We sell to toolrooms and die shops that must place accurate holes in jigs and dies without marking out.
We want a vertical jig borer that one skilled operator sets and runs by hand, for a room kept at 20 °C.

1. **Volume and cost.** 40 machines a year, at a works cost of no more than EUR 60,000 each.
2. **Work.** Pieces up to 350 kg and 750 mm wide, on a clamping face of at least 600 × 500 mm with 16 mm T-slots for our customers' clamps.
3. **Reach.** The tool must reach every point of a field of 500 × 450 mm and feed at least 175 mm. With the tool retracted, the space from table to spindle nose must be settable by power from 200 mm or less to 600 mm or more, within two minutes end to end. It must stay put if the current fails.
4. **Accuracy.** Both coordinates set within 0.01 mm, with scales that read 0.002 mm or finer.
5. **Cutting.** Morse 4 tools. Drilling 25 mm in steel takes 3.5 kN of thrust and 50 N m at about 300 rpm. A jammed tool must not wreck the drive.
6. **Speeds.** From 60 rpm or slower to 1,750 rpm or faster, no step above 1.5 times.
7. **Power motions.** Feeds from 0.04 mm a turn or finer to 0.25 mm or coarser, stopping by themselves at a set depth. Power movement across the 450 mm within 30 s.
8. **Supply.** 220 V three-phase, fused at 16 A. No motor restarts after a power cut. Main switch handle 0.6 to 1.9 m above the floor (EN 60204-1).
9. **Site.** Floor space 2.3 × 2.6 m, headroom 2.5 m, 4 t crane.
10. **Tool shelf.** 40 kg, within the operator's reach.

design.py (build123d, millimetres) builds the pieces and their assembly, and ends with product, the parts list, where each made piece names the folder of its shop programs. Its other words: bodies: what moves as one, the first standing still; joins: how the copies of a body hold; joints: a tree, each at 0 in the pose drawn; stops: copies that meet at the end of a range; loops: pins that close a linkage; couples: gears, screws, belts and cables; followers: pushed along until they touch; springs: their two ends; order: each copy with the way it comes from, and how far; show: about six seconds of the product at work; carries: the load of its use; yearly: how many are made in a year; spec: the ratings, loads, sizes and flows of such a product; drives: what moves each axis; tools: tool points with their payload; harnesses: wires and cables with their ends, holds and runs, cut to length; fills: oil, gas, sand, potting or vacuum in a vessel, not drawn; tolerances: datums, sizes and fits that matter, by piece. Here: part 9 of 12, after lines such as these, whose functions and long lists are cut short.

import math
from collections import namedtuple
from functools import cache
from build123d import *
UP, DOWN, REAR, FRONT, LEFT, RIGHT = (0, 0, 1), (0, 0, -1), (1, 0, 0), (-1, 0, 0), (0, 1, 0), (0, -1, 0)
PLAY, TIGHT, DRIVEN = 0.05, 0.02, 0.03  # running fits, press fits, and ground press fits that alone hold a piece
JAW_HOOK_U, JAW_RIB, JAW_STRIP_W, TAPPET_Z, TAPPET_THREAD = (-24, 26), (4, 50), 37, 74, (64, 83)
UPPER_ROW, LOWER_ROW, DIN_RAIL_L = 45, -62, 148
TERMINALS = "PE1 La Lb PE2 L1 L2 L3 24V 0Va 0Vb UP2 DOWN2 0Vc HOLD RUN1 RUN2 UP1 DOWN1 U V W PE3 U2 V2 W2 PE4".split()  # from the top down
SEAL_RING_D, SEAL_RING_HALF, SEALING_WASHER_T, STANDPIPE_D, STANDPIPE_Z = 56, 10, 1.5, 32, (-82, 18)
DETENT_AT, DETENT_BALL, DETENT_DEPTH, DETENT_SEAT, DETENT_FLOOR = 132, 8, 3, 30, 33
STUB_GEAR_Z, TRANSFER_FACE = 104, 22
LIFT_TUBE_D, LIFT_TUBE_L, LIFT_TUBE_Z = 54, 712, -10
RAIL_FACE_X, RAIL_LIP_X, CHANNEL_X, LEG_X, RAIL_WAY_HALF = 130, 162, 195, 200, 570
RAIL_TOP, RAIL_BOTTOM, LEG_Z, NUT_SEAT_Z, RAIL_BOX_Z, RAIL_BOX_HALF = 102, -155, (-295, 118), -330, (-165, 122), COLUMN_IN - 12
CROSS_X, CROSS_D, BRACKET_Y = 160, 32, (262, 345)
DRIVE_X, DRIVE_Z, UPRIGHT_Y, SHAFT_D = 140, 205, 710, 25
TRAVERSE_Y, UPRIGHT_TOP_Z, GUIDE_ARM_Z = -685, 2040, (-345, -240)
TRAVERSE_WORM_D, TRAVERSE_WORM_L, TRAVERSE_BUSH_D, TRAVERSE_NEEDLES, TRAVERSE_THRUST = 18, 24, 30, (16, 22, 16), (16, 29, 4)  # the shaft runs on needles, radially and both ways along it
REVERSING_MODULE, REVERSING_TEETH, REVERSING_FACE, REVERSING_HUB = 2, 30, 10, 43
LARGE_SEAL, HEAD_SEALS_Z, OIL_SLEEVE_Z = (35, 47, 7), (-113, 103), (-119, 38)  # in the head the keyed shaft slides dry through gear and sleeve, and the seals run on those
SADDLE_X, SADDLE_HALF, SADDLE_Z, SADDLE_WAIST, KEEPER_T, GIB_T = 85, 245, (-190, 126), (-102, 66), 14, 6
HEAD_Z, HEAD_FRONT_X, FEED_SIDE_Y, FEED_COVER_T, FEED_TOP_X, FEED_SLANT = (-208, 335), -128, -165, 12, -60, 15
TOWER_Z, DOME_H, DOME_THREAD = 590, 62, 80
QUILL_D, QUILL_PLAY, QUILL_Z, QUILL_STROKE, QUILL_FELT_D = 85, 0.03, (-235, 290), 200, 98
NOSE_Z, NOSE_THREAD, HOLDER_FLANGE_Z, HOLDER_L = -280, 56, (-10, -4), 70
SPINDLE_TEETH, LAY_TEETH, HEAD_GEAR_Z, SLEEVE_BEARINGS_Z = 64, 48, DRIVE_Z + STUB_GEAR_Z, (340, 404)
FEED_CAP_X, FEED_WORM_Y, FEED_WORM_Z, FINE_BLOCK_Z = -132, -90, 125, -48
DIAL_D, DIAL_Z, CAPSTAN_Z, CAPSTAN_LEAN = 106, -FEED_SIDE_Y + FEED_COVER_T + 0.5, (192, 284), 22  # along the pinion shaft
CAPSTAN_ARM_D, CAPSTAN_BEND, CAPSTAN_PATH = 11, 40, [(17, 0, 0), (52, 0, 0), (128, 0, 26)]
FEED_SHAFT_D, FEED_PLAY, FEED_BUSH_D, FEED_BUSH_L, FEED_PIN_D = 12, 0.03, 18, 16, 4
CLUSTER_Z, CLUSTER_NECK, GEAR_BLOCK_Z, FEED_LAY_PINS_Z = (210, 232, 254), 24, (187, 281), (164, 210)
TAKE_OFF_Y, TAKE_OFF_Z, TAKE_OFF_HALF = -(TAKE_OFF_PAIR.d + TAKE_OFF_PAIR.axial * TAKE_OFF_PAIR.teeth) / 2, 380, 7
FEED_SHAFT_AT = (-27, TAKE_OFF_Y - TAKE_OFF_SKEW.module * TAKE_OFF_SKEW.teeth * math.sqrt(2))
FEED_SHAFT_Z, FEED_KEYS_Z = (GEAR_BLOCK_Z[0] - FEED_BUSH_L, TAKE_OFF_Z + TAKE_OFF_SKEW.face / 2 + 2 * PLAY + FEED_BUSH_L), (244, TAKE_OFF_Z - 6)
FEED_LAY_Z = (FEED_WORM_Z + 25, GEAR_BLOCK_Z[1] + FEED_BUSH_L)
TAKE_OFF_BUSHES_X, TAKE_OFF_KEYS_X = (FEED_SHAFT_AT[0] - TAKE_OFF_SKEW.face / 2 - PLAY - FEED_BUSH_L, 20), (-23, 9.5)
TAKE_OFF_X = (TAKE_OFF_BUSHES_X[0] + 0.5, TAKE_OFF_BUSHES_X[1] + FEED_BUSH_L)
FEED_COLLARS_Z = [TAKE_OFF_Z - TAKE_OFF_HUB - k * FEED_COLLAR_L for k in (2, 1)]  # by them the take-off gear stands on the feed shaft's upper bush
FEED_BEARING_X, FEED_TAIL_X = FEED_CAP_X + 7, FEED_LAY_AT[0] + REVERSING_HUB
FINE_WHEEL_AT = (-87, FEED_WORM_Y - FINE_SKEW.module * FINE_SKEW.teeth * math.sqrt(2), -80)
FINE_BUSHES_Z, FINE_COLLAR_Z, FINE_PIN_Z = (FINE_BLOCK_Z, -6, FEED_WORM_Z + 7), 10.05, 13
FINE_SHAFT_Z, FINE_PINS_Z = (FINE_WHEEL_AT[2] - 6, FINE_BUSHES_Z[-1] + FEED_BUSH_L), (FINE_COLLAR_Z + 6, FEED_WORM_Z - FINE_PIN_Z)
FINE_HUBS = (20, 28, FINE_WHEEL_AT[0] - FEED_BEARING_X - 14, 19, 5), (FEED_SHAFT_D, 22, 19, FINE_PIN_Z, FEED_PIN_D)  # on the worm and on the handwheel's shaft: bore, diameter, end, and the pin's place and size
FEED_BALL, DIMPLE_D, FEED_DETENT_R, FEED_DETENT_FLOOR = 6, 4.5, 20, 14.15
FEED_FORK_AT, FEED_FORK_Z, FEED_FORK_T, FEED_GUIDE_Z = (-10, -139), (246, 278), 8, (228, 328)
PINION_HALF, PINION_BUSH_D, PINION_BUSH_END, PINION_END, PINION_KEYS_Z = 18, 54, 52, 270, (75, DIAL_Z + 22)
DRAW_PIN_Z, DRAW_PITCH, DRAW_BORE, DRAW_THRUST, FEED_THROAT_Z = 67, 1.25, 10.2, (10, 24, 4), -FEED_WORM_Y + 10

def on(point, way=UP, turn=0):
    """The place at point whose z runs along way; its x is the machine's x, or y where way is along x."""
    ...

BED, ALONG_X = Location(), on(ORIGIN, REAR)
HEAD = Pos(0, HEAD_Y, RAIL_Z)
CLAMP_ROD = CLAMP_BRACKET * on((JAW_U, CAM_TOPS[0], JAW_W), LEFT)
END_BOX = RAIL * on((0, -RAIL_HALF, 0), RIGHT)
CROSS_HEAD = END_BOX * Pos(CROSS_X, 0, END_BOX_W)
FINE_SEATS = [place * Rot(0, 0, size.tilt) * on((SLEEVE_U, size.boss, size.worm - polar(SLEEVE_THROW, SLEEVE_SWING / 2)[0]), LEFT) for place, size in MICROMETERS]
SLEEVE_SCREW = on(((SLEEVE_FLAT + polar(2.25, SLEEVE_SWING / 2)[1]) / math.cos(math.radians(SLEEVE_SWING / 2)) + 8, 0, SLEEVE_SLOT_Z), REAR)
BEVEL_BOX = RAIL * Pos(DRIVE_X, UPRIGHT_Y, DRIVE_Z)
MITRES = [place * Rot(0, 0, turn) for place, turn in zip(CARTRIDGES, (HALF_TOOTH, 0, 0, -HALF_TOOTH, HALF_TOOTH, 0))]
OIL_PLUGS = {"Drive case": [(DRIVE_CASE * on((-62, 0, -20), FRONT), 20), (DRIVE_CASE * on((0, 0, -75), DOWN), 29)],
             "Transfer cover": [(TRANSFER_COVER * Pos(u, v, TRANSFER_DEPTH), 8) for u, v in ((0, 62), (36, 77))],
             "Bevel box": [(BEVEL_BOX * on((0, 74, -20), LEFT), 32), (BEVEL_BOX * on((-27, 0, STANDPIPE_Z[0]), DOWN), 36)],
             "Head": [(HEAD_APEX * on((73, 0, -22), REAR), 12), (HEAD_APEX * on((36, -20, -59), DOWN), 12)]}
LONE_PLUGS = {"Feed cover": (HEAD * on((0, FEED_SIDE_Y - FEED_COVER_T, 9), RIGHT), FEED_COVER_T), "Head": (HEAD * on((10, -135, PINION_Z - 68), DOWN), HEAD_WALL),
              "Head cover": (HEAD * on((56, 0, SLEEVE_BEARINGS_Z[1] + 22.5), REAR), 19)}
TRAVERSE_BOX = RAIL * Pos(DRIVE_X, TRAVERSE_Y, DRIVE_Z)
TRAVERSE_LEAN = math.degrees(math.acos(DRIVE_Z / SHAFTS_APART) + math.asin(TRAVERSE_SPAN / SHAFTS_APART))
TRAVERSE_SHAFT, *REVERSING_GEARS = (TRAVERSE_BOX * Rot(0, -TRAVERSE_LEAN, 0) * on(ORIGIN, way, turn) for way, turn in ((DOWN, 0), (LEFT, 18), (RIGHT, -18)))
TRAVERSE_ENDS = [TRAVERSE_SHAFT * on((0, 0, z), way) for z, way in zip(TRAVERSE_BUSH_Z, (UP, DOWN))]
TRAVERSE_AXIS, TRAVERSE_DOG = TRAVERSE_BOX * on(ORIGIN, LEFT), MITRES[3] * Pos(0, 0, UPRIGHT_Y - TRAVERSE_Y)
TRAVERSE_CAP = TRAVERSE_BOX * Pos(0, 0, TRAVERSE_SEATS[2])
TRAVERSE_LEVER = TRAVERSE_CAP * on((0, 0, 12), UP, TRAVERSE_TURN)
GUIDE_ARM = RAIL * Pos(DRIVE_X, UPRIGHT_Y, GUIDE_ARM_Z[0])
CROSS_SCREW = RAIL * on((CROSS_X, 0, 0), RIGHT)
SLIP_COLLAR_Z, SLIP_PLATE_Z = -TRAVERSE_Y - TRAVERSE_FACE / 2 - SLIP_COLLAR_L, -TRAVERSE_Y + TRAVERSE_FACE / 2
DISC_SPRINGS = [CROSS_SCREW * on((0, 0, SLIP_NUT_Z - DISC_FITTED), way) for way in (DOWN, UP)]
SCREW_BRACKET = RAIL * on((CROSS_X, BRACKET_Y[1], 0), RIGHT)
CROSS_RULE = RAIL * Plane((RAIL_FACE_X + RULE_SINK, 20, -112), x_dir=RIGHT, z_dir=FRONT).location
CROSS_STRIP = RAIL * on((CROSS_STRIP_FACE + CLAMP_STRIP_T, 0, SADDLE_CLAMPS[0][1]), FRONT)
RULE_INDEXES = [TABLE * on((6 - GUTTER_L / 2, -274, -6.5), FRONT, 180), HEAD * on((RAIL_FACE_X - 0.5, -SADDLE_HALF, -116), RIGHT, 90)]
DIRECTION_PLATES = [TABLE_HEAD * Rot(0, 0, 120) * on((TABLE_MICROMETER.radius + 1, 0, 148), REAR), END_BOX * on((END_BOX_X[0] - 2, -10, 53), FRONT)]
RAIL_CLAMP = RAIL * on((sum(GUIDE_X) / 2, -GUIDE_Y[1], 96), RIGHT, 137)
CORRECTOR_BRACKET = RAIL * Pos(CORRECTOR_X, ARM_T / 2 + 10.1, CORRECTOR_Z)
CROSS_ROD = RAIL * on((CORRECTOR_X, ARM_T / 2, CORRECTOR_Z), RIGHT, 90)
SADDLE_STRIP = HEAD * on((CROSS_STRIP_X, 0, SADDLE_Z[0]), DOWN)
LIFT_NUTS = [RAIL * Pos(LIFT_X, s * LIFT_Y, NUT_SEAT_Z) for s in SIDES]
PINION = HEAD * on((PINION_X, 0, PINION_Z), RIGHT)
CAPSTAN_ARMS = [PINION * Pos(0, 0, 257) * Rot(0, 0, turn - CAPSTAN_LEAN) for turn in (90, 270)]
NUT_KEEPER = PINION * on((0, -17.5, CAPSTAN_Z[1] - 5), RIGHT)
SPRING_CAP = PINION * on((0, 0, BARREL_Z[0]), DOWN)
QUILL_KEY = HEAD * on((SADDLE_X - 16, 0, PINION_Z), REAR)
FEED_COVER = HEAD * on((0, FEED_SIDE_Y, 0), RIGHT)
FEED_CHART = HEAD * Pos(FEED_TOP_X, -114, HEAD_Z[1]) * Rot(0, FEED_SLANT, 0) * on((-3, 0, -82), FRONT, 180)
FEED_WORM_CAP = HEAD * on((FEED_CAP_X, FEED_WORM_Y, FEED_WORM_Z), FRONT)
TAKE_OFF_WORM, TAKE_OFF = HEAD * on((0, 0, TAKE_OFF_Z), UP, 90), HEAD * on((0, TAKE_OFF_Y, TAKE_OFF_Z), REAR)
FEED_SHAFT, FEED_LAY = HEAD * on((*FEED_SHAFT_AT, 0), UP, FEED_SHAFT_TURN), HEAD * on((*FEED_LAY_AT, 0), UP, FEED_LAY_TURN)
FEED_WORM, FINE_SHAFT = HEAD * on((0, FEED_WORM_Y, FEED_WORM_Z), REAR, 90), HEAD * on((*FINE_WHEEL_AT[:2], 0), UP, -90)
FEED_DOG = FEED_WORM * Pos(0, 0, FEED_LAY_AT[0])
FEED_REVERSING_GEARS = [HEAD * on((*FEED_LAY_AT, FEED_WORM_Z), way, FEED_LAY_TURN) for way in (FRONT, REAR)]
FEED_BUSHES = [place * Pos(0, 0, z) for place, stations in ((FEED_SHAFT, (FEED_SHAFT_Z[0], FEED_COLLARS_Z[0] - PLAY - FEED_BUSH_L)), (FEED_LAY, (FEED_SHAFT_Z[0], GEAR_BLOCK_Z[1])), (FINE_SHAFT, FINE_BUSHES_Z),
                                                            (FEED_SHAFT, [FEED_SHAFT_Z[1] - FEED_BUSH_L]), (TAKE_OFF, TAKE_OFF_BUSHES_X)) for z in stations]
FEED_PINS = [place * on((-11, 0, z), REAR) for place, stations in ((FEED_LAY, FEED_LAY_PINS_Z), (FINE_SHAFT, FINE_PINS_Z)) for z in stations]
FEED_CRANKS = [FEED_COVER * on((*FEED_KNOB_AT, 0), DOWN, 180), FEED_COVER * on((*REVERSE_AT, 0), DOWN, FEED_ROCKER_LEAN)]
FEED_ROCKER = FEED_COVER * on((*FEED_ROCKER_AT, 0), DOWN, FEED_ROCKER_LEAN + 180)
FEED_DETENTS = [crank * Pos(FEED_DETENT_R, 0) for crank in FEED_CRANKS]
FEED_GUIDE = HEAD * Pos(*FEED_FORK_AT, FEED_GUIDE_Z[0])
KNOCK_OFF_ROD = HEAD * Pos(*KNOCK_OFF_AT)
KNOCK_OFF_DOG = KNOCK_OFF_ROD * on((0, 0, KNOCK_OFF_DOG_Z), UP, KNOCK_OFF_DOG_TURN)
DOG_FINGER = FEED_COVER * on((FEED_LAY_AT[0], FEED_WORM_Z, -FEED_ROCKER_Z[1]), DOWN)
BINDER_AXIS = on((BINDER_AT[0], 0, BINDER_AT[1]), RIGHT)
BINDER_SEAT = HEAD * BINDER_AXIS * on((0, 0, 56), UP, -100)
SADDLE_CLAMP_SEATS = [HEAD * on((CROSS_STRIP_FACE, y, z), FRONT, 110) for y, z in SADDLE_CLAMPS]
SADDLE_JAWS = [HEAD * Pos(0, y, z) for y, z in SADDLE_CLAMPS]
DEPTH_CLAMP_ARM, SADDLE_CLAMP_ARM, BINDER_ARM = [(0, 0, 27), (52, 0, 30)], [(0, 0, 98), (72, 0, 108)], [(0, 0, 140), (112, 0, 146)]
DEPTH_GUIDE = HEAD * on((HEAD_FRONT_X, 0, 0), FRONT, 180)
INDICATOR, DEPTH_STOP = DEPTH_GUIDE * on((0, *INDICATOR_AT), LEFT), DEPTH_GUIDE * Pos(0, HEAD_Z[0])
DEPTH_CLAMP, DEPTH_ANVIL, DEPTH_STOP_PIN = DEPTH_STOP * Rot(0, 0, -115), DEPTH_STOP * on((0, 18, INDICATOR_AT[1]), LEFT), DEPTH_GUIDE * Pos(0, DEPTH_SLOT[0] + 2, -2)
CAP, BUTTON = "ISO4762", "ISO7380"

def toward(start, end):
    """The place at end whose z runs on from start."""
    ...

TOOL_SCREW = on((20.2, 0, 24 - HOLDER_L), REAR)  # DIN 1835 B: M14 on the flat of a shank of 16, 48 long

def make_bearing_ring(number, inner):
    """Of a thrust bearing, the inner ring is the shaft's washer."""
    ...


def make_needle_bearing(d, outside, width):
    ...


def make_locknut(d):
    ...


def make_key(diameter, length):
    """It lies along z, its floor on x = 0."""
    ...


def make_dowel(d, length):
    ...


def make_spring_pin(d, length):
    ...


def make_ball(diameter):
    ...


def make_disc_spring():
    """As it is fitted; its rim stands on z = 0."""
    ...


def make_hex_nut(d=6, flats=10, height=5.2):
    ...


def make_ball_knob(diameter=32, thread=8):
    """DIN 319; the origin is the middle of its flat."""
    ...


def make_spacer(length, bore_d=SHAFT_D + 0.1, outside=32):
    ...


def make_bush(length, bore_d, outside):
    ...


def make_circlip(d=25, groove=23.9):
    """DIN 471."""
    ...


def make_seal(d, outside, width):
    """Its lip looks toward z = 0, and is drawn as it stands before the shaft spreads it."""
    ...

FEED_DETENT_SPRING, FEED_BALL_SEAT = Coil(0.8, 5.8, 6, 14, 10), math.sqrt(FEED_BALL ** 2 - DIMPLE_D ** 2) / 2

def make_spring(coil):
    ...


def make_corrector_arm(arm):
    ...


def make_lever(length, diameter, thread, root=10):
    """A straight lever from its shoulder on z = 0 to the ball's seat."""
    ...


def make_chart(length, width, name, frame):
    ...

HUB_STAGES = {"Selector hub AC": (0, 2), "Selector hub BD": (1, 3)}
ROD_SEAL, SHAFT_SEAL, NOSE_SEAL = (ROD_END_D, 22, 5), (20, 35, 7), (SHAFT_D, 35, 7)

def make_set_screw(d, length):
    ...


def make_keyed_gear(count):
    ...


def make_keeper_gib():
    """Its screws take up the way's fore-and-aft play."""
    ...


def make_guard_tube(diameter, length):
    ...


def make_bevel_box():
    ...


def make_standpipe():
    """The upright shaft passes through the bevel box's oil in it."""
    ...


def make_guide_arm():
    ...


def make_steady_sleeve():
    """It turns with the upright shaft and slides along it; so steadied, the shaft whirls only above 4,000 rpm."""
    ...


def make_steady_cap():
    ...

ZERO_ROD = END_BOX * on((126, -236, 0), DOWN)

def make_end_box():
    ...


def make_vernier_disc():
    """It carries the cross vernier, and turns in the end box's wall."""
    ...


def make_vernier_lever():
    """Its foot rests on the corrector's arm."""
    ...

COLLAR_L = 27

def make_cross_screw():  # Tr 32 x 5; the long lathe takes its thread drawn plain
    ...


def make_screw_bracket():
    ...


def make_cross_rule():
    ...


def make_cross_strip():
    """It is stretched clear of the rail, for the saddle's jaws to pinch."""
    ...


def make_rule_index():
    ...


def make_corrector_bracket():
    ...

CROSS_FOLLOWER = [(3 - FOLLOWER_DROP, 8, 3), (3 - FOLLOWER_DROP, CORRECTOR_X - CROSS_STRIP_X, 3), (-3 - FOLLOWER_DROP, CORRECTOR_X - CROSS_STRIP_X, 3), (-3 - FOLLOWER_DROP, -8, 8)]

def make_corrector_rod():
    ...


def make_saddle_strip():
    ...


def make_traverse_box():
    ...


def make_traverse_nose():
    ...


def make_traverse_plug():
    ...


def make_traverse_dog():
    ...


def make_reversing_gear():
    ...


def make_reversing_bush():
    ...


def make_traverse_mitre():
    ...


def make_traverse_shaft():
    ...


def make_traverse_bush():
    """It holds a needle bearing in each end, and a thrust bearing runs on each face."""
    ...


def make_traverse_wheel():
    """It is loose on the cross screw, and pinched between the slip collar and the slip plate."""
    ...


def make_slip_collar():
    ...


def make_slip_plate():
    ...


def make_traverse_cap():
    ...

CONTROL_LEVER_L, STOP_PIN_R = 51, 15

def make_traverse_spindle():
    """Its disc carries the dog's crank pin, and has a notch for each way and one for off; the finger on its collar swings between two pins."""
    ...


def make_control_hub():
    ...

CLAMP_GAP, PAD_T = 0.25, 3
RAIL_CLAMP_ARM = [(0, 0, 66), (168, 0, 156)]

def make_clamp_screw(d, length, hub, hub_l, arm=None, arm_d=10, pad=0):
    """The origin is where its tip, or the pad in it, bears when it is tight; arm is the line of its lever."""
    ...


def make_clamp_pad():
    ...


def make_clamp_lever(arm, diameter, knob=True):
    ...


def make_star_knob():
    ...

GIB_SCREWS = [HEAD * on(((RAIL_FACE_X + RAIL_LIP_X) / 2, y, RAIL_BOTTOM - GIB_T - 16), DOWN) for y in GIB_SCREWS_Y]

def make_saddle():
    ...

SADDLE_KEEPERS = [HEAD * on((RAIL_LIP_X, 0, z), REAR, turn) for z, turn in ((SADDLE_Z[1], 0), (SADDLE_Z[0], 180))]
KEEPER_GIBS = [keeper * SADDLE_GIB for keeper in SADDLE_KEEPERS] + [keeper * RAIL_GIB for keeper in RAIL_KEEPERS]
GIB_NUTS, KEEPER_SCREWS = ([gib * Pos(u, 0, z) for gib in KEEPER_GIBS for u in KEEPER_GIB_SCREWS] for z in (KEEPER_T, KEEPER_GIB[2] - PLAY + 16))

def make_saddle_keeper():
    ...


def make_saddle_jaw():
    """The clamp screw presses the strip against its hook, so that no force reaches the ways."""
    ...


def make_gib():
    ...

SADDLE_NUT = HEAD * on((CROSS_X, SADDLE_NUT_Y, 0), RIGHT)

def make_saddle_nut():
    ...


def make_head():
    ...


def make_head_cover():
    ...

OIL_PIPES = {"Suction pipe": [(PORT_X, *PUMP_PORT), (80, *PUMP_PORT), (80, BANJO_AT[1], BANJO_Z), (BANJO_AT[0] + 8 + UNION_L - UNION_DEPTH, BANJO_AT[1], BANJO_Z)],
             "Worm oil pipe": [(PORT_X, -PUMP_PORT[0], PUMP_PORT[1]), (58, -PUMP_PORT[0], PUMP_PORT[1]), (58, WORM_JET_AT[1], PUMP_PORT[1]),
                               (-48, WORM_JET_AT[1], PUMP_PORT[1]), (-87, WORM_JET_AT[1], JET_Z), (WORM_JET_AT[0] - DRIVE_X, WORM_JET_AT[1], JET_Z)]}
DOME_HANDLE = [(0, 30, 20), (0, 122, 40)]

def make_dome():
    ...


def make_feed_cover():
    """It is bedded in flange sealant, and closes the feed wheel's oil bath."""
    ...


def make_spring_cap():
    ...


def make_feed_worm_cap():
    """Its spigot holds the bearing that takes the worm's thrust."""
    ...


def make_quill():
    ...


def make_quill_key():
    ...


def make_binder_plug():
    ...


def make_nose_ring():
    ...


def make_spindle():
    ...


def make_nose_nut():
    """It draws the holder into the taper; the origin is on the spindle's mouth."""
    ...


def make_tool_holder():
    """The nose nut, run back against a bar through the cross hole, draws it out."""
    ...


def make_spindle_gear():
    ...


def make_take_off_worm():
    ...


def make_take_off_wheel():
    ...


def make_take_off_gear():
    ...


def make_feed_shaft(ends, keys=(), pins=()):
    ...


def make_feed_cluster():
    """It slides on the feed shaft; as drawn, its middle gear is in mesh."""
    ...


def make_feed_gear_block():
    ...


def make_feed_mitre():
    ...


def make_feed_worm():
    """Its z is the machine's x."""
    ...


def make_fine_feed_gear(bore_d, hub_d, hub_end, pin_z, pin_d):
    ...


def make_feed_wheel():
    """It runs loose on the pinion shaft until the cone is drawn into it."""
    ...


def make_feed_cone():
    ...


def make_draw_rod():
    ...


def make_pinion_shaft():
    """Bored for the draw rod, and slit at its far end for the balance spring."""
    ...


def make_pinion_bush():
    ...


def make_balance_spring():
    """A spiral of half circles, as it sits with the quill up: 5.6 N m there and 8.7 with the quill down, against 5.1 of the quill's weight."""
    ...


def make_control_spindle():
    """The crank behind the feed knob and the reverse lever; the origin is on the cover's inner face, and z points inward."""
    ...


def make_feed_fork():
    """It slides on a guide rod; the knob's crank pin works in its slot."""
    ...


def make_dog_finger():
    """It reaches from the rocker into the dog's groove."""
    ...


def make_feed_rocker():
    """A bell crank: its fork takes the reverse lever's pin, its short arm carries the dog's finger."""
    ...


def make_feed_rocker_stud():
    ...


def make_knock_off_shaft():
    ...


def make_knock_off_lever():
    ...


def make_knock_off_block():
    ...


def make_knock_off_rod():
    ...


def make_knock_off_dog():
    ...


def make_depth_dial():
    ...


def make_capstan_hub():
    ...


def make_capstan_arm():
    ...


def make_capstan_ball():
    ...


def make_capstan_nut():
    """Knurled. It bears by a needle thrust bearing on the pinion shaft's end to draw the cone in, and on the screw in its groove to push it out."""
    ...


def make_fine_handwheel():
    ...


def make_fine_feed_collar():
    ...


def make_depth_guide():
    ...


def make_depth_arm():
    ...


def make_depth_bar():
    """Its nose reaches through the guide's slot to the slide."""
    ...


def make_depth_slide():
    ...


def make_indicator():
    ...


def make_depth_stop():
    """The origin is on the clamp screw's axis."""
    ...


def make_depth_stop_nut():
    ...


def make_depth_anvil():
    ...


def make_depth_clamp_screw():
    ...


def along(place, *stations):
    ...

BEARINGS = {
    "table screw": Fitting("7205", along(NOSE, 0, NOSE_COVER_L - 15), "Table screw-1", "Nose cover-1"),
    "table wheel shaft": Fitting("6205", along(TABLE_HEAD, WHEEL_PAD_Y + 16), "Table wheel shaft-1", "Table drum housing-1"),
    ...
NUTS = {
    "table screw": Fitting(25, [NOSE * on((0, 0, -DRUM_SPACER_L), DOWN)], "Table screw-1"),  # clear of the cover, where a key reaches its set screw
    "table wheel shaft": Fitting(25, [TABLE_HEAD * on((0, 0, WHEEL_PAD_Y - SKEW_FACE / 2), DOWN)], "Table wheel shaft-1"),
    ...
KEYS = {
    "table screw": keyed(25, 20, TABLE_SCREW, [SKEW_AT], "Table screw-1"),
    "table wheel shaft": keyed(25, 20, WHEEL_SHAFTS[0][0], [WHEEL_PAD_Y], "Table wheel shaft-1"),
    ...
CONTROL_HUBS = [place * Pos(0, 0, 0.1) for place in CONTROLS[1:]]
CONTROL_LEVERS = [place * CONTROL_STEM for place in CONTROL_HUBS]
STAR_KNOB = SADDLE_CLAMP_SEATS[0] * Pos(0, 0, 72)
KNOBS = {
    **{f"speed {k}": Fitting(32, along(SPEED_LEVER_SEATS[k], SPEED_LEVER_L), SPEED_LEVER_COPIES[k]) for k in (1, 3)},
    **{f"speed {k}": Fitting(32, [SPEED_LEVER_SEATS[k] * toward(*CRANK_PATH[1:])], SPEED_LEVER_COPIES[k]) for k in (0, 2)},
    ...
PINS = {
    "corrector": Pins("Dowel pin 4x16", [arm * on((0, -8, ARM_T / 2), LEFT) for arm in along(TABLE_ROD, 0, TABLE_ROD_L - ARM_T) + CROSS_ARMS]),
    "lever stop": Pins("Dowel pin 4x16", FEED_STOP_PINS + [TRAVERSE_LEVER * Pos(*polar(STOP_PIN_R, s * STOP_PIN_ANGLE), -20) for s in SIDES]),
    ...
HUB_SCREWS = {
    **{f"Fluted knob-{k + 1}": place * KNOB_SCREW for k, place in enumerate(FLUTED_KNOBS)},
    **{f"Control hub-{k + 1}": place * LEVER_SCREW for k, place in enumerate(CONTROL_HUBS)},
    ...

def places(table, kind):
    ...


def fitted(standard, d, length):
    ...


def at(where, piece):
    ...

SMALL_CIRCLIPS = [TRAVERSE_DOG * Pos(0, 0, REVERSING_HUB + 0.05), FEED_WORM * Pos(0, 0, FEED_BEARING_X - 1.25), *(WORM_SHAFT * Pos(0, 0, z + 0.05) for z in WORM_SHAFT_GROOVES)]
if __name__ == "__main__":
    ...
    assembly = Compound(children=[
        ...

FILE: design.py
        *at([place * Pos(0, 0, LIFT_TUBE_Z) for place in LIFT_NUTS], make_guard_tube(LIFT_TUBE_D, LIFT_TUBE_L)),  # Lift screw tube
        BEVEL_BOX * make_bevel_box(),  # Bevel box-1
        GUIDE_ARM * make_guide_arm(),  # Guide arm-1
        GUIDE_ARM * make_steady_sleeve(),  # Steady sleeve-1
        GUIDE_ARM * make_steady_cap(),  # Steady cap-1
        BEVEL_BOX * Pos(0, 0, STANDPIPE_Z[0]) * make_standpipe(),  # Standpipe-1
        GUIDE_ARM * Pos(0, 0, 20) * make_guard_tube(42, 305),  # Upright shaft tube-1
        END_BOX * make_end_box(),  # End box-1
        ZERO_ROD * make_lever(84, 10, 8),  # Zero rod-1
        CROSS_SCREW * make_cross_screw(),  # Cross screw-1
        SCREW_BRACKET * make_screw_bracket(),  # Screw bracket-1
        *at(along(SCREW_BRACKET, BRACKET_Y[1] - BRACKET_Y[0], -COLLAR_L), make_spacer(COLLAR_L, SHAFT_D - TIGHT, 46)),  # Thrust collar
        CROSS_RULE * make_cross_rule(),  # Cross rule-1
        CROSS_STRIP * make_cross_strip(),  # Cross clamp strip-1
        *at(RULE_INDEXES, make_rule_index()),  # Rule index
        *at(DIRECTION_PLATES, make_chart(70, 32, "Direction plate screw", DIRECTION_PLATES[0])),  # Direction plate
        CORRECTOR_BRACKET * make_corrector_bracket(),  # Corrector bracket-1
        CROSS_ROD * make_corrector_rod(),  # Corrector rod-1
        CROSS_ROD * make_corrector_arm(CROSS_FOLLOWER),  # Cross follower-1
        SADDLE_STRIP * make_saddle_strip(),  # Cross correction strip-1
        CROSS_HEAD * make_vernier_disc(),  # Vernier disc-1
        CROSS_HEAD * make_vernier_lever(),  # Vernier lever-1
        TRAVERSE_BOX * make_traverse_box(),  # Traverse box-1
        TRAVERSE_CAP * make_traverse_cap(),  # Traverse cap-1
        TRAVERSE_AXIS * make_traverse_nose(),  # Traverse nose-1
        TRAVERSE_AXIS * make_traverse_plug(),  # Traverse plug-1
        *at(REVERSING_GEARS + FEED_REVERSING_GEARS, make_reversing_gear()),  # Reversing gear
        *at(REVERSING_GEARS + FEED_REVERSING_GEARS, make_reversing_bush()),  # Reversing gear bush
        TRAVERSE_AXIS * Pos(0, 0, REVERSING_HUB + 15) * make_seal(*NOSE_SEAL),  # Traverse seal-1
        *at([TRAVERSE_DOG, FEED_DOG], make_traverse_dog()),  # Traverse dog
        *at(SMALL_CIRCLIPS, make_circlip(20, 19)),  # Small circlip
        TRAVERSE_SHAFT * make_traverse_mitre(),  # Traverse mitre-1
        TRAVERSE_SHAFT * make_traverse_shaft(),  # Traverse shaft-1
        TRAVERSE_SHAFT * make_traverse_bush(),  # Traverse bush-1
        *at([place * Pos(0, 0, TRAVERSE_THRUST[2]) for place in TRAVERSE_ENDS], make_needle_bearing(*TRAVERSE_NEEDLES)),  # Needle bearing
        *at(TRAVERSE_ENDS, make_needle_bearing(*TRAVERSE_THRUST)),  # Traverse thrust bearing
        CROSS_SCREW * Pos(0, 0, -TRAVERSE_Y) * Rot(0, 0, TRAVERSE_LEAN) * make_traverse_wheel(),  # Traverse wheel-1
        CROSS_SCREW * Pos(0, 0, SLIP_COLLAR_Z) * make_slip_collar(),  # Slip collar-1
        CROSS_SCREW * Pos(0, 0, SLIP_PLATE_Z) * make_slip_plate(),  # Slip plate-1
        *at(DISC_SPRINGS, make_disc_spring()),  # Disc spring
        TRAVERSE_LEVER * make_traverse_spindle(),  # Traverse spindle-1
        *at(FEED_CRANKS, make_control_spindle()),  # Control spindle
        *at(CONTROL_HUBS, make_control_hub()),  # Control hub
        *at(CONTROL_LEVERS, make_lever(CONTROL_LEVER_L, 11, 8, 8.5)),  # Control lever
        RAIL_CLAMP * make_clamp_screw(16, 52, 36, 38, RAIL_CLAMP_ARM, 14, PAD_T),  # Rail clamp screw-1
        RAIL_CLAMP * make_clamp_pad(),  # Rail clamp pad-1
        RAIL_CLAMP * toward(*RAIL_CLAMP_ARM) * make_clamp_lever(RAIL_CLAMP_ARM, 14),  # Rail clamp lever-1
        HEAD * make_saddle(),  # Saddle-1
        *at(SADDLE_KEEPERS, make_saddle_keeper()),  # Saddle keeper
        *at(KEEPER_GIBS, make_keeper_gib()),  # Keeper gib
        *at([*GIB_NUTS, CLAMP_ROD * Pos(0, 0, TAPPET_Z - 4)], make_hex_nut(8, 13, 4)),  # Gib nut
        *at(SADDLE_JAWS, make_saddle_jaw()),  # Saddle jaw
        HEAD * Pos(RAIL_FACE_X, 0, RAIL_BOTTOM - GIB_T) * make_gib(),  # Gib-1
        *at(KEEPER_SCREWS + GIB_SCREWS + [place * Pos(0, 0, 16) for place in GIB_SCREWS], make_set_screw(8, 16)),  # Gib screw
        SADDLE_NUT * make_saddle_nut(),  # Saddle nut-1
        SADDLE_CLAMP_SEATS[0] * make_clamp_screw(12, 72, 16, 16),  # Star clamp screw-1
        STAR_KNOB * make_star_knob(),  # Star knob-1
        SADDLE_CLAMP_SEATS[1] * make_clamp_screw(12, 72, 26, 38, SADDLE_CLAMP_ARM, 8),  # Saddle clamp screw-1
        SADDLE_CLAMP_SEATS[1] * toward(*SADDLE_CLAMP_ARM) * make_clamp_lever(SADDLE_CLAMP_ARM, 8, False),  # Saddle clamp lever-1
        HEAD * make_head(),  # Head-1
        HEAD * make_head_cover(),  # Head cover-1
        HEAD * Pos(0, 0, TOWER_Z) * make_dome(),  # Dome-1
        HEAD * Pos(0, 0, TOWER_Z) * toward(*DOME_HANDLE) * make_clamp_lever(DOME_HANDLE, 12, False),  # Dome handle-1
        FEED_COVER * make_feed_cover(),  # Feed cover-1
        SPRING_CAP * make_spring_cap(),  # Spring cap-1
        FEED_WORM_CAP * make_feed_worm_cap(),  # Feed worm cap-1
        FEED_CHART * make_chart(76, 100, "Feed chart screw", FEED_CHART),  # Feed chart-1
        HEAD * make_quill(),  # Quill-1
        QUILL_KEY * make_quill_key(),  # Quill key-1
        HEAD * Pos(0, 0, HEAD_Z[0] + 4) * make_spacer(5, QUILL_D - 0.5, QUILL_FELT_D),  # Quill felt-1
        HEAD * Pos(0, 0, HEAD_Z[0]) * make_spacer(4, QUILL_D + 1, QUILL_FELT_D + 4 * TIGHT),  # Felt retainer-1
        HEAD * Pos(0, 0, QUILL_Z[0]) * make_nose_ring(),  # Quill nose ring-1
        HEAD * make_spindle(),  # Spindle-1
        HEAD * Pos(0, 0, NOSE_Z) * make_nose_nut(),  # Nose nut-1
        HEAD * Pos(0, 0, NOSE_Z) * make_tool_holder(),  # Tool holder-1
        HEAD * Pos(0, 0, NOSE_Z) * TOOL_SCREW * make_set_screw(14, 14),  # Tool screw-1
        HEAD * make_spindle_gear(),  # Spindle gear-1
        MITRES[5] * Pos(0, 0, STUB_GEAR_Z) * make_keyed_gear(LAY_TEETH),  # Layshaft gear-1
        TAKE_OFF_WORM * make_take_off_worm(),  # Take-off worm-1
        TAKE_OFF * make_take_off_wheel(),  # Take-off wheel-1
        TAKE_OFF * make_feed_shaft(TAKE_OFF_X, TAKE_OFF_KEYS_X),  # Take-off shaft-1
        *at([TAKE_OFF * Pos(0, 0, FEED_SHAFT_AT[0]), FEED_SHAFT * on((0, 0, TAKE_OFF_Z), DOWN)], make_take_off_gear()),  # Take-off gear
        *at(FEED_BUSHES, make_bush(FEED_BUSH_L, FEED_SHAFT_D, FEED_BUSH_D)),  # Feed bush
        FEED_SHAFT * make_feed_shaft(FEED_SHAFT_Z, FEED_KEYS_Z),  # Feed shaft-1
        FEED_SHAFT * make_feed_cluster(),  # Feed cluster gear-1
        FEED_LAY * make_feed_shaft(FEED_LAY_Z, pins=FEED_LAY_PINS_Z),  # Feed layshaft-1
        FEED_LAY * make_feed_gear_block(),  # Feed gear block-1
        FEED_LAY * Pos(0, 0, FEED_WORM_Z) * make_feed_mitre(),  # Feed mitre-1
        *at(FEED_PINS, make_spring_pin(FEED_PIN_D, 22)),  # Feed pin
        FEED_WORM * make_feed_worm(),  # Feed worm-1
        FEED_WORM * Pos(0, 0, FEED_TAIL_X) * make_bush(15, 20, 25),  # Feed worm bush-1
        FEED_WORM * on((0, 0, FINE_WHEEL_AT[0]), DOWN) * make_fine_feed_gear(*FINE_HUBS[0]),  # Fine feed gear-1
        FINE_SHAFT * on((0, 0, FEED_WORM_Z), DOWN) * make_fine_feed_gear(*FINE_HUBS[1]),  # Fine feed pinion-1
        FINE_SHAFT * make_feed_shaft(FINE_SHAFT_Z, pins=FINE_PINS_Z),  # Fine feed shaft-1
        *at([FINE_SHAFT * Pos(0, 0, FINE_COLLAR_Z), *along(FEED_SHAFT, *FEED_COLLARS_Z)], make_fine_feed_collar()),  # Fine feed collar
        HEAD * Pos(FINE_WHEEL_AT) * make_fine_handwheel(),  # Fine feed handwheel-1
        HEAD * make_feed_fork(),  # Feed fork-1
        FEED_GUIDE * make_dowel(10, FEED_GUIDE_Z[1] - FEED_GUIDE_Z[0]),  # Feed guide rod-1
        DOG_FINGER * make_dog_finger(),  # Dog finger-1
        FEED_ROCKER * make_feed_rocker(),  # Feed rocker-1
        FEED_ROCKER * make_feed_rocker_stud(),  # Feed rocker stud-1
        *at([place * Pos(0, 0, FEED_BALL_SEAT) for place in FEED_DETENTS], make_ball(FEED_BALL)),  # Feed detent ball
        *at([place * Pos(0, 0, FEED_DETENT_FLOOR - FEED_DETENT_SPRING.fitted) for place in FEED_DETENTS], make_spring(FEED_DETENT_SPRING)),  # Feed detent spring
        PINION * make_pinion_shaft(),  # Pinion shaft-1
        PINION * make_pinion_bush(),  # Pinion bush-1
        PINION * Rot(0, 0, 90) * make_feed_wheel(),  # Feed worm wheel-1
        PINION * make_feed_cone(),  # Feed cone-1
        PINION * make_draw_rod(),  # Draw rod-1
        PINION * on((0, -20, DRAW_PIN_Z), LEFT) * make_spring_pin(5, 40),  # Draw pin-1
        PINION * make_balance_spring(),  # Balance spring-1
        PINION * Pos(0, 0, DIAL_Z) * make_depth_dial(),  # Depth dial-1
        PINION * make_capstan_hub(),  # Capstan hub-1
        *at(CAPSTAN_ARMS, make_capstan_arm()),  # Capstan arm
        *at([arm * toward(*CAPSTAN_PATH[1:]) for arm in CAPSTAN_ARMS], make_capstan_ball()),  # Capstan ball
        PINION * Pos(0, 0, CAPSTAN_Z[1]) * make_capstan_nut(),  # Capstan nut-1
        PINION * Pos(0, 0, PINION_END - DRAW_THRUST[2]) * make_needle_bearing(*DRAW_THRUST),  # Draw thrust bearing-1
        DEPTH_GUIDE * make_depth_guide(),  # Depth guide-1
        HEAD * make_depth_arm(),  # Depth arm-1
        HEAD * make_depth_bar(),  # Depth bar-1
        FEED_CRANKS[1] * make_knock_off_shaft(),  # Knock-off shaft-1
        FEED_CRANKS[1] * make_knock_off_lever(),  # Knock-off lever-1
        KNOCK_OFF_ROD * make_knock_off_block(),  # Knock-off block-1

        KNOCK_OFF_ROD * make_knock_off_rod(),  # Knock-off rod-1
        KNOCK_OFF_DOG * make_knock_off_dog(),  # Knock-off dog-1
        DEPTH_GUIDE * make_depth_slide(),  # Depth slide-1
        INDICATOR * make_indicator(),  # Dial indicator-1
        DEPTH_STOP * make_depth_stop(),  # Depth stop-1
        DEPTH_STOP * make_depth_stop_nut(),  # Depth stop nut-1
        DEPTH_ANVIL * make_depth_anvil(),  # Depth anvil-1
        DEPTH_CLAMP * make_depth_clamp_screw(),  # Depth clamp screw-1
        DEPTH_CLAMP * toward(*DEPTH_CLAMP_ARM) * make_clamp_lever(DEPTH_CLAMP_ARM, 5, False),  # Depth clamp lever-1
        HEAD * BINDER_AXIS * make_binder_plug(),  # Binder plug-1
        BINDER_SEAT * make_clamp_screw(20, 124, 34, 30, BINDER_ARM, 12),  # Binder screw-1
        BINDER_SEAT * toward(*BINDER_ARM) * make_clamp_lever(BINDER_ARM, 12),  # Binder lever-1
        *at([*HUB_SCREWS.values(), *(place * SLEEVE_SCREW for place in FINE_SEATS), NUT_KEEPER], make_set_screw(6, 8)),  # Hub set screw
        *at(places(BEARINGS, "6204"), make_bearing_ring("6204", True)),  # Bearing 6204 inner ring
        *at(places(BEARINGS, "6204"), make_bearing_ring("6204", False)),  # Bearing 6204 outer ring
        *at(places(BEARINGS, "6205"), make_bearing_ring("6205", True)),  # Bearing 6205 inner ring
        *at(places(BEARINGS, "6205"), make_bearing_ring("6205", False)),  # Bearing 6205 outer ring
        *at(places(BEARINGS, "6008"), make_bearing_ring("6008", True)),  # Bearing 6008 inner ring
        *at(places(BEARINGS, "6008"), make_bearing_ring("6008", False)),  # Bearing 6008 outer ring
        *at(places(BEARINGS, "6009"), make_bearing_ring("6009", True)),  # Bearing 6009 inner ring
        *at(places(BEARINGS, "6009"), make_bearing_ring("6009", False)),  # Bearing 6009 outer ring
        *at(places(BEARINGS, "7007"), make_bearing_ring("7007", True)),  # Bearing 7007 inner ring
        *at(places(BEARINGS, "7007"), make_bearing_ring("7007", False)),  # Bearing 7007 outer ring
        *at(places(BEARINGS, "7205"), make_bearing_ring("7205", True)),  # Bearing 7205 inner ring
        *at(places(BEARINGS, "7205"), make_bearing_ring("7205", False)),  # Bearing 7205 outer ring
        *at(places(BEARINGS, "7008"), make_bearing_ring("7008", True)),  # Bearing 7008 inner ring
        *at(places(BEARINGS, "7008"), make_bearing_ring("7008", False)),  # Bearing 7008 outer ring
        *at(places(BEARINGS, "51206"), make_bearing_ring("51206", True)),  # Bearing 51206 inner ring
        *at(places(BEARINGS, "51206"), make_bearing_ring("51206", False)),  # Bearing 51206 outer ring
        *at(places(NUTS, 25), make_locknut(25)),  # Locknut M25
        *at(places(NUTS, 30), make_locknut(30)),  # Locknut M30
        *at(places(NUTS, 35), make_locknut(35)),  # Locknut M35
        *at(places(NUTS, 40), make_locknut(40)),  # Locknut M40
        *at(places(NUTS, 45), make_locknut(45)),  # Locknut M45
        *at(places(PINS, "Dowel pin 4x16"), make_dowel(4, 16)),  # Dowel pin 4x16
        *at(places(PINS, "Dowel pin 6x20"), make_dowel(6, 20)),  # Dowel pin 6x20
        *at(places(PINS, "Dowel pin 6x32"), make_dowel(6, 32)),  # Dowel pin 6x32
        *at(places(PINS, "Dowel pin 8x20"), make_dowel(8, 20)),  # Dowel pin 8x20
        *at(places(PINS, "Dowel pin 8x55"), make_dowel(8, 55)),  # Dowel pin 8x55
        *at(places(PINS, "Dowel pin 12x40"), make_dowel(12, 40)),  # Dowel pin 12x40
        *at(places(PINS, "Spring pin 5x30"), make_spring_pin(5, 30)),  # Spring pin 5x30
        *at(places(KEYS, "8x7x20"), make_key(25, 20)),  # Key 8x7x20
        *at(places(KEYS, "8x7x40"), make_key(25, 40)),  # Key 8x7x40
        *at(places(KEYS, "6x6x25"), make_key(20, 25)),  # Key 6x6x25
        *at(places(KEYS, "4x4x20"), make_key(FEED_SHAFT_D, 20)),  # Key 4x4x20
        *at(places(KNOBS, 32), make_ball_knob(32)),  # Ball knob 32
        *at(places(KNOBS, 20), make_ball_knob(20)),  # Ball knob 20
        *fitted(CAP, 4, 16),  # Cap screw M4x16
        *fitted(CAP, 5, 16),  # Cap screw M5x16
        *fitted(CAP, 5, 45),  # Cap screw M5x45
        *fitted(CAP, 6, 20),  # Cap screw M6x20
        *fitted(CAP, 6, 25),  # Cap screw M6x25
        *fitted(CAP, 6, 35),  # Cap screw M6x35
        *fitted(CAP, 6, 60),  # Cap screw M6x60
        *fitted(CAP, 8, 25),  # Cap screw M8x25
        *fitted(CAP, 8, 50),  # Cap screw M8x50
        *fitted(CAP, 8, 110),  # Cap screw M8x110
        *fitted(CAP, 10, 16),  # Cap screw M10x16
        *fitted(CAP, 10, 30),  # Cap screw M10x30
        *fitted(CAP, 10, 80),  # Cap screw M10x80
        *fitted(CAP, 10, 120),  # Cap screw M10x120
        *fitted(CAP, 12, 40),  # Cap screw M12x40
        *fitted(CAP, 12, 140),  # Cap screw M12x140
        *fitted(CAP, 16, 55),  # Cap screw M16x55
        *fitted(BUTTON, 3, 8),  # Button screw M3x8
        *fitted(BUTTON, 4, 8),  # Button screw M4x8
        *fitted(BUTTON, 5, 12),  # Button screw M5x12
        *fitted(BUTTON, 6, 16),  # Button screw M6x16
        *fitted(BUTTON, 6, 25),  # Button screw M6x25
    ])


# ---------------------------------------------------------------- pieces

IRON, ALLOY, BRONZE = "cast iron GJL-300", "aluminium A356", "bronze CuSn12"
MILD, C45, TEMPERED, GEAR_STEEL, NITRIDING = "mild steel S235", "steel C45", "alloy steel 42CrMo4", "case-hardening steel 16MnCr5", "nitriding steel 31CrMoV9"
GREY, LIGHT_GREY, BRIGHT, BLACK = "#565b5c paint", "#7d8588 paint", "steel", "blackened steel"
STAGES = "ABCD"


def made(material, finish, *names):
    return {name: {"folder": name.lower().replace(" ", "_").replace("-", "_"), "material": material, "finish": finish} for name in names}


def staged(name):
    return [f"{name} {stage}" for stage in STAGES]


def bought(what, finish, material, grams):
    return {"bought": what, "finish": finish, "material": material, "grams": grams}


def thread(male, d, pitch, start, end, place=BED):
    return {"male": male, "d": d, "pitch": pitch, "from": point(place, start), "to": point(place, end)}


def plug_threads(name, frame, *more):
    plugs = [*OIL_PLUGS.get(name, ()), *(plug for piece, plug in LONE_PLUGS.items() if piece == name), *more]
    return [thread(False, 10, 1, -10 if wall > 12 else -wall, 0, frame.inverse() * place) for place, wall in plugs]


def point(place, z=0):
    return [round(v, 4) for v in (place * Pos(0, 0, z)).position]


def way_of(place, length=1):
    return [round(length * v, 6) for v in Plane(place).z_dir]


MAIN_MOTOR_UNIT = "three-phase motor IEC 100L B5, 220 V 3 kW 1430 rpm, with lead"
LIFT_MOTOR_UNIT = "three-phase motor IEC 80 B3, 220 V 0.75 kW 1400 rpm, with slotted feet and lead"
LIFT_SWITCH_UNIT = "selector switch 22 mm, 2 NO, 24 V 6 A, spring return to the middle"
LIMIT_SWITCH_UNIT = "plunger limit switch M16x1.5, 1 NC, 24 V 3 A, with leads"
PIECES = {
    **made(IRON, GREY, "Bed", "Left column", "Right column", "Top beam", "Cross rail", "Saddle", "Head", "Head cover", "Feed cover", "Nose cover", "Table drum housing",
           "Cross drum housing", "Drum cover", "Selector drum", "Gear case", "Gear case lid", "Drive case", "Cartridge", "Upright shaft cap", "Cross shaft nose", "Cross shaft cap",
           "Worm box cap", "Top arm", "Bevel box", "Guide arm", "End box", "Screw bracket", "Traverse box", "Traverse cap", "Traverse nose", "Traverse plug", "Clamp bracket", "Spring cap", "Feed worm cap", "Steady cap"),
    **made(IRON, "cast iron", "Table", "Motor pulley", "Worm shaft pulley", "Gib", "Keeper gib", "Clutch cup"),
    **made(IRON, "chrome", "Table handwheel", "Cross handwheel"),
    **made(ALLOY, GREY, "Switch cover", "Transfer cover", "Belt guard"),
    **made("aluminium 6061-T6", GREY, "Dome"),
    **made("aluminium 6061-T6", LIGHT_GREY, "Trip arm", "Trip dog"),
    **made("aluminium 5052-H32", "#2b2e30 paint", "Speed chart", "Feed chart", "Direction plate"),
    **made(MILD, GREY, "Screw cover", "Nose cap", "Guard plate", "Lift screw tube", "Upright shaft tube", "Clutch lever", "Adjusting lug", "Corrector bracket", "Star knob"),
    **made(MILD, LIGHT_GREY, "Post flange", "Post elbow", "Post", "Post stay"),
    **made(MILD, "#6b6862 paint", "Shelf", "Shelf plate"),
    **made(MILD, BRIGHT, "Flat wiper", "Prism wiper", "Clutch link", "Rule index", "Shear pin", "Standpipe", "Drain pipe"),
    **made("card", "#6e6a60 card", "Lid gasket", "Transfer gasket"),
    **made("rubber NBR", "black rubber", "Isolator seal"),
    **made(MILD, BLACK, "Vernier carrier", "Vernier lever", "Shift link", "Clutch crank", "Depth arm", "Depth bar", *staged("Rocker")),
    **made("felt", "#6e6a60 felt", "Flat felt", "Prism felt", "Quill felt", "Wick"),
    **made("spring steel", BLACK, "Table clamp strip", "Cross clamp strip", "Handwheel spring", "Carrier spring", "Follower spring", "Clutch spring", "Detent spring", "Balance spring", "Feed detent spring"),
    **made("stainless steel 304", "stainless steel", "Table rule", "Cross rule"),
    **made(C45, BLACK, "Levelling screw", "Table stop", "Table correction strip", "Fluted knob", "Rail keeper", "Saddle keeper", "Control lever", "Rail clamp screw",
           "Rail clamp lever", "Binder screw", "Binder lever", "Dome handle", "Depth slide", "Depth stop", "Depth stop nut", "Selector stud", "Table clamp cam", "Clamp jaw", "Strip spacer",
           "Cross correction strip", "Cross follower", "Control hub", "Corrector eye", "Corrector follower", "Corrector arm", "Set collar", "Detent housing", "Filler plug", *HUB_STAGES),
    **made(C45, BRIGHT, "Table corrector rod", "Corrector plunger", "Vernier pillar", "Clamp rod", "Clamp tappet", "Traverse bush", "Oil sleeve",
           "Clutch lever stem", "Clutch shaft", "Clutch rod", "Skew gear spacer",
           "Worm spacer", "Traverse spindle", "Shaft coupling", "Dipstick", *staged("Selector tail")),
    **made(C45, BRIGHT, "Screw spacer", "Table clamp lever", "Table wheel shaft", "Micrometer drum", "Vernier", "Long spacer", "Cross drum spacer", "Table fine worm",
           "Cross fine worm", "Speed lever", "Cranked speed lever", "Input shaft", "Output shaft", "Shift rod", "Mitre stub", "Feather key", "Upright shaft", "Cross shaft", "Lift screw",
           "Worm shaft", "Zero rod", "Thrust collar", "Corrector rod", "Control spindle", "Star clamp screw", "Saddle clamp screw", "Saddle clamp lever", "Quill key",
           "Quill nose ring", "Depth dial", "Capstan hub", "Capstan arm", "Capstan nut", "Fine feed handwheel", "Fine feed shaft", "Fine feed collar", "Depth guide",
           "Depth clamp screw", "Depth clamp lever", "Depth anvil", "Take-off shaft", "Feed shaft", "Feed layshaft", "Feed cone", "Draw rod", "Feed rocker",
           "Feed rocker stud", "Capstan ball", "Nose nut", "Felt retainer"),
    **made(C45, BRIGHT, "Slip collar", "Slip plate", "Drum hub", "Cartridge spacer", "Output spigot", "Saddle jaw",
           "Knock-off shaft", "Knock-off lever", "Knock-off block", "Knock-off rod", "Knock-off dog"),
    **made(TEMPERED, BRIGHT, "Gearbox end shaft", "Gearbox shaft"),
    **made(GEAR_STEEL, BRIGHT, "Skew gear", *staged("Cluster gear"), *staged("Low gear"), "High gear",
           "Output high gear", "Output transfer gear", "Transfer gear", "Mitre gear", "Sliding mitre gear", "Lift worm", "Spindle", "Tool holder", "Spindle gear", "Layshaft gear", "Pinion shaft",
           "Reversing gear", "Traverse mitre", "Traverse dog", "Traverse shaft", "Take-off worm", "Take-off gear", "Feed cluster gear", "Feed gear block", "Feed mitre", "Feed worm",
           "Fine feed gear", "Fine feed pinion", "Dog finger"),
    **made(NITRIDING, BRIGHT, "Table screw", "Cross screw", "Quill"),
    **made(BRONZE, "bronze", "Table nut", "Saddle nut", "Tail bush", "Fine worm wheel", "Lift worm wheel", "Binder plug", "Carrier bush", "Rocker bush", "Selector washer", "Reversing gear bush", "Steady sleeve",
           "Traverse wheel", "Rail clamp pad", "Short shift fork", "Long shift fork", "Take-off wheel", "Feed worm wheel", "Feed bush", "Feed worm bush", "Pinion bush", "Feed fork"),
    **made(BRONZE, GREY, "Lift nut"),
    **made(IRON, BLACK, "Fine worm sleeve", "Vernier disc"),
    **made("galvanised steel DX51D", "zinc steel", "Switch panel"),
    **made(MILD, GREY, "Service cover"),
    **made("foam", "black rubber", "Switch cover gasket"),
    **made("phenolic laminate", "#6b4a2b plastic", "Clutch lining"),
    **made(C45, BRIGHT, "Clutch cone", "Clutch fork"),
    **made("aluminium 6061-T6", "aluminium", "Oil tray"),
    **made("copper", "copper", *OIL_PIPES),
    "Main motor": bought(MAIN_MOTOR_UNIT, GREY, "cast iron", 32600),
    "Main motor shaft": bought(MAIN_MOTOR_UNIT, BRIGHT, "steel", 1400),
    "Lift motor": bought(LIFT_MOTOR_UNIT, GREY, "cast iron", 14400),
    "Lift motor shaft": bought(LIFT_MOTOR_UNIT, BRIGHT, "steel", 600),
    "Lift belt": bought("V-belt SPZ 762", "black rubber", "rubber", 55),
    "Start button": bought("push button 22 mm, 1 NO, 220 V 6 A", "black plastic", "PA6", 40),
    "Stop button": bought("push button 22 mm, 1 NC, 220 V 6 A", "#d8281e plastic", "PA6", 40),
    "Device nut": bought("fixing nut M22x1 for control devices", "black plastic", "PA6", 2),
    "Lift switch": bought(LIFT_SWITCH_UNIT, "black plastic", "PA6", 90),
    "Lift switch lever": bought(LIFT_SWITCH_UNIT, BLACK, "steel", 130),
    "Lamp switch box": bought("surface switch box with rotary switch 220 V 6 A", LIGHT_GREY, "aluminium", 350),
    "Panel spacer": bought("spacer sleeve 14 x 6.6 x 5", "zinc steel", "steel", 5),
    "DIN rail": bought(f"DIN rail 35 x 7.5, {DIN_RAIL_L} long", "zinc steel", "steel", 52),
    "Isolator": bought("main switch 3-pole 220 V 25 A with lockable knob", "#c0281e plastic", "PA6", 160),
    "Fuse holder": bought("fuse holder 2-pole with fuses 10 x 38, 220 V 2 A", "light grey plastic", "PA6", 130),
    "Main breaker": bought("motor circuit breaker 3-pole 220 V 9 to 14 A", "dark grey plastic", "PA6", 260),
    "Lift breaker": bought("motor circuit breaker 3-pole 220 V 2.5 to 4 A", "dark grey plastic", "PA6", 260),
    "Control transformer": bought("safety transformer 220 V to 24 V 40 VA, short-circuit proof", "light grey plastic", "PA6", 900),
    "Main contactor": bought("contactor 3-pole 220 V 12 A with 1 NO contact, coil 24 V", "light grey plastic", "PA6", 180),
    "Lift contactors": bought("interlocked reversing contactor 3-pole 220 V 6 A, coils 24 V", "light grey plastic", "PA6", 390),
    "Terminal strip": bought(f"terminal block 2.5 mm2 24 A, {len(TERMINALS)} ways with bridges and earth terminals", "grey plastic", "PA6", 230),
    "Earth stud": {"bought": "STUD M6x20"},
    "Earth nut": {"bought": "ISO4032 M6"},
    "Earth lock washer": bought("serrated lock washer DIN6798 A6.4", "zinc steel", "spring steel", 0.4),
    "Cable cleat": bought("twin cable clamp 10 DIN3015", "black plastic", "PP", 10),
    "Cable gland": bought("cable gland M20x1.5", "nickel", "brass", 35),
    **{name: bought(f"slotted spring pin {size} ISO8752", BLACK, "spring steel", grams)
       for name, size, grams in (("Spring pin 5x30", "5x30", 3), ("Draw pin", "5x40", 4), ("Feed pin", "4x22", 1.4))},
    "Work lamp": bought("machine tube lamp 220 V 14 W with shade", GREY, "steel", 1500),
    "Drum lamp": bought("miniature lamp 24 V 1 W in push-in holder 10, with leads", "clear", "glass", 6),
    "Conduit gland": bought("conduit gland M20x1.5", "nickel", "brass", 30),
    "Limit switch": bought(LIMIT_SWITCH_UNIT, "nickel", "brass", 60),
    "Limit switch plunger": bought(LIMIT_SWITCH_UNIT, BRIGHT, "steel", 14),
    "Small circlip": bought("circlip DIN471 20x1.2", BLACK, "spring steel", 1) | {"flexible": True},
    "Linear scale": bought("linear glass scale, 670 travel, with reading head", "aluminium", "aluminium", 650),
    "Scale reader": bought("linear glass scale, 670 travel, with reading head", "#3f6f96 paint", "aluminium", 200),
    "Dial indicator": bought("dial indicator 40, stem 8, 0.01", "chrome", "brass", 90),
    "Shift link pivot": bought("shoulder screw ISO7379 8 M6", BLACK, "steel", 10),
    "Oiler": bought("ball oiler DIN3410 F 8", "brass", "brass", 3),
    "Circlip": bought("circlip DIN471 25x1.2", BLACK, "spring steel", 2) | {"flexible": True},
    "Rod seal": bought("rod seal 14x22x5 NBR", "black rubber", "rubber NBR", 2),
    "Shaft seal": bought("radial shaft seal DIN3760 20x35x7 NBR", "black rubber", "rubber NBR", 7),
    "Drain plug": bought("screw plug DIN910 M16x1.5 with sealing ring", "zinc steel", "steel", 35),
    "Detent ball": {"bought": f"BALL {DETENT_BALL}"},
    "Feed detent ball": {"bought": f"BALL {FEED_BALL}"},
    **{f"Dowel pin {size}": {"bought": f"ISO2338 {size}"} for size in ("4x16", "6x20", "6x32", "8x20", "8x55", "12x40")},
    "Sleeve handle": {"bought": "ISO2338 5x50"},
    "Feed guide rod": {"bought": "ISO2338 10x100"},
    "Clamp pin": {"bought": "ISO2338 10x70"},
    "Hub set screw": {"bought": "ISO4026 M6x8"},
    "Gib screw": {"bought": "ISO4026 M8x16"},
    "Handwheel nut": {"bought": "DIN1587 M16"},
    "Handwheel washer": bought("large washer ISO7093 17x50x3", BLACK, "steel", 41),
    "Gib nut": bought("thin nut ISO4035 M8", BLACK, "steel", 3),
    "Adjusting nut": bought("thin nut ISO8675 M16x1.5", BLACK, "steel", 18),
    "Needle bearing": bought("drawn cup needle bearing HK1616 2RS", BRIGHT, "steel", 14),
    **{name: bought("needle thrust bearing {}x{}x{} with two washers".format(*size), BRIGHT, "steel", grams) for name, size, grams in (("Traverse thrust bearing", TRAVERSE_THRUST, 11), ("Draw thrust bearing", DRAW_THRUST, 9))},
    **{name: bought("reversible gear oil pump, 0.1 cm3 a turn, unions for tube 6", BRIGHT, "steel", grams) for name, grams in (("Oil pump", 480), ("Oil pump shaft", 20))},
    "Banjo union": bought("banjo union M10x1 for tube 6", "brass", "brass", 35),
    "Tool screw": bought("clamping screw DIN1835-B M14x14", BLACK, "steel", 12),
    "Disc spring": bought("disc spring DIN2093 C63, 63x31x1.8, 4.15 free", BLACK, "spring steel", 33),
    "Drum friction ring": bought("O-ring 130x3 NBR", "black rubber", "rubber NBR", 4),
    **{name: bought("radial shaft seal DIN3760 {}x{}x{} NBR".format(*size), "black rubber", "rubber NBR", grams) for name, size, grams in (("Traverse seal", NOSE_SEAL, 6), ("Large seal", LARGE_SEAL, 10))},
    "Copper washer": bought("copper washer DIN7603 A12x18x1.5", "copper", "copper", 2),
    "Oil plug": bought("screw plug DIN908 M10x1 with sealing ring", "zinc steel", "steel", 7),
    **{f"Bearing {number} {ring} ring": {"bought": f"BEARING {number}"} for number in ("6204", "6205", "6009") for ring in ("inner", "outer")},
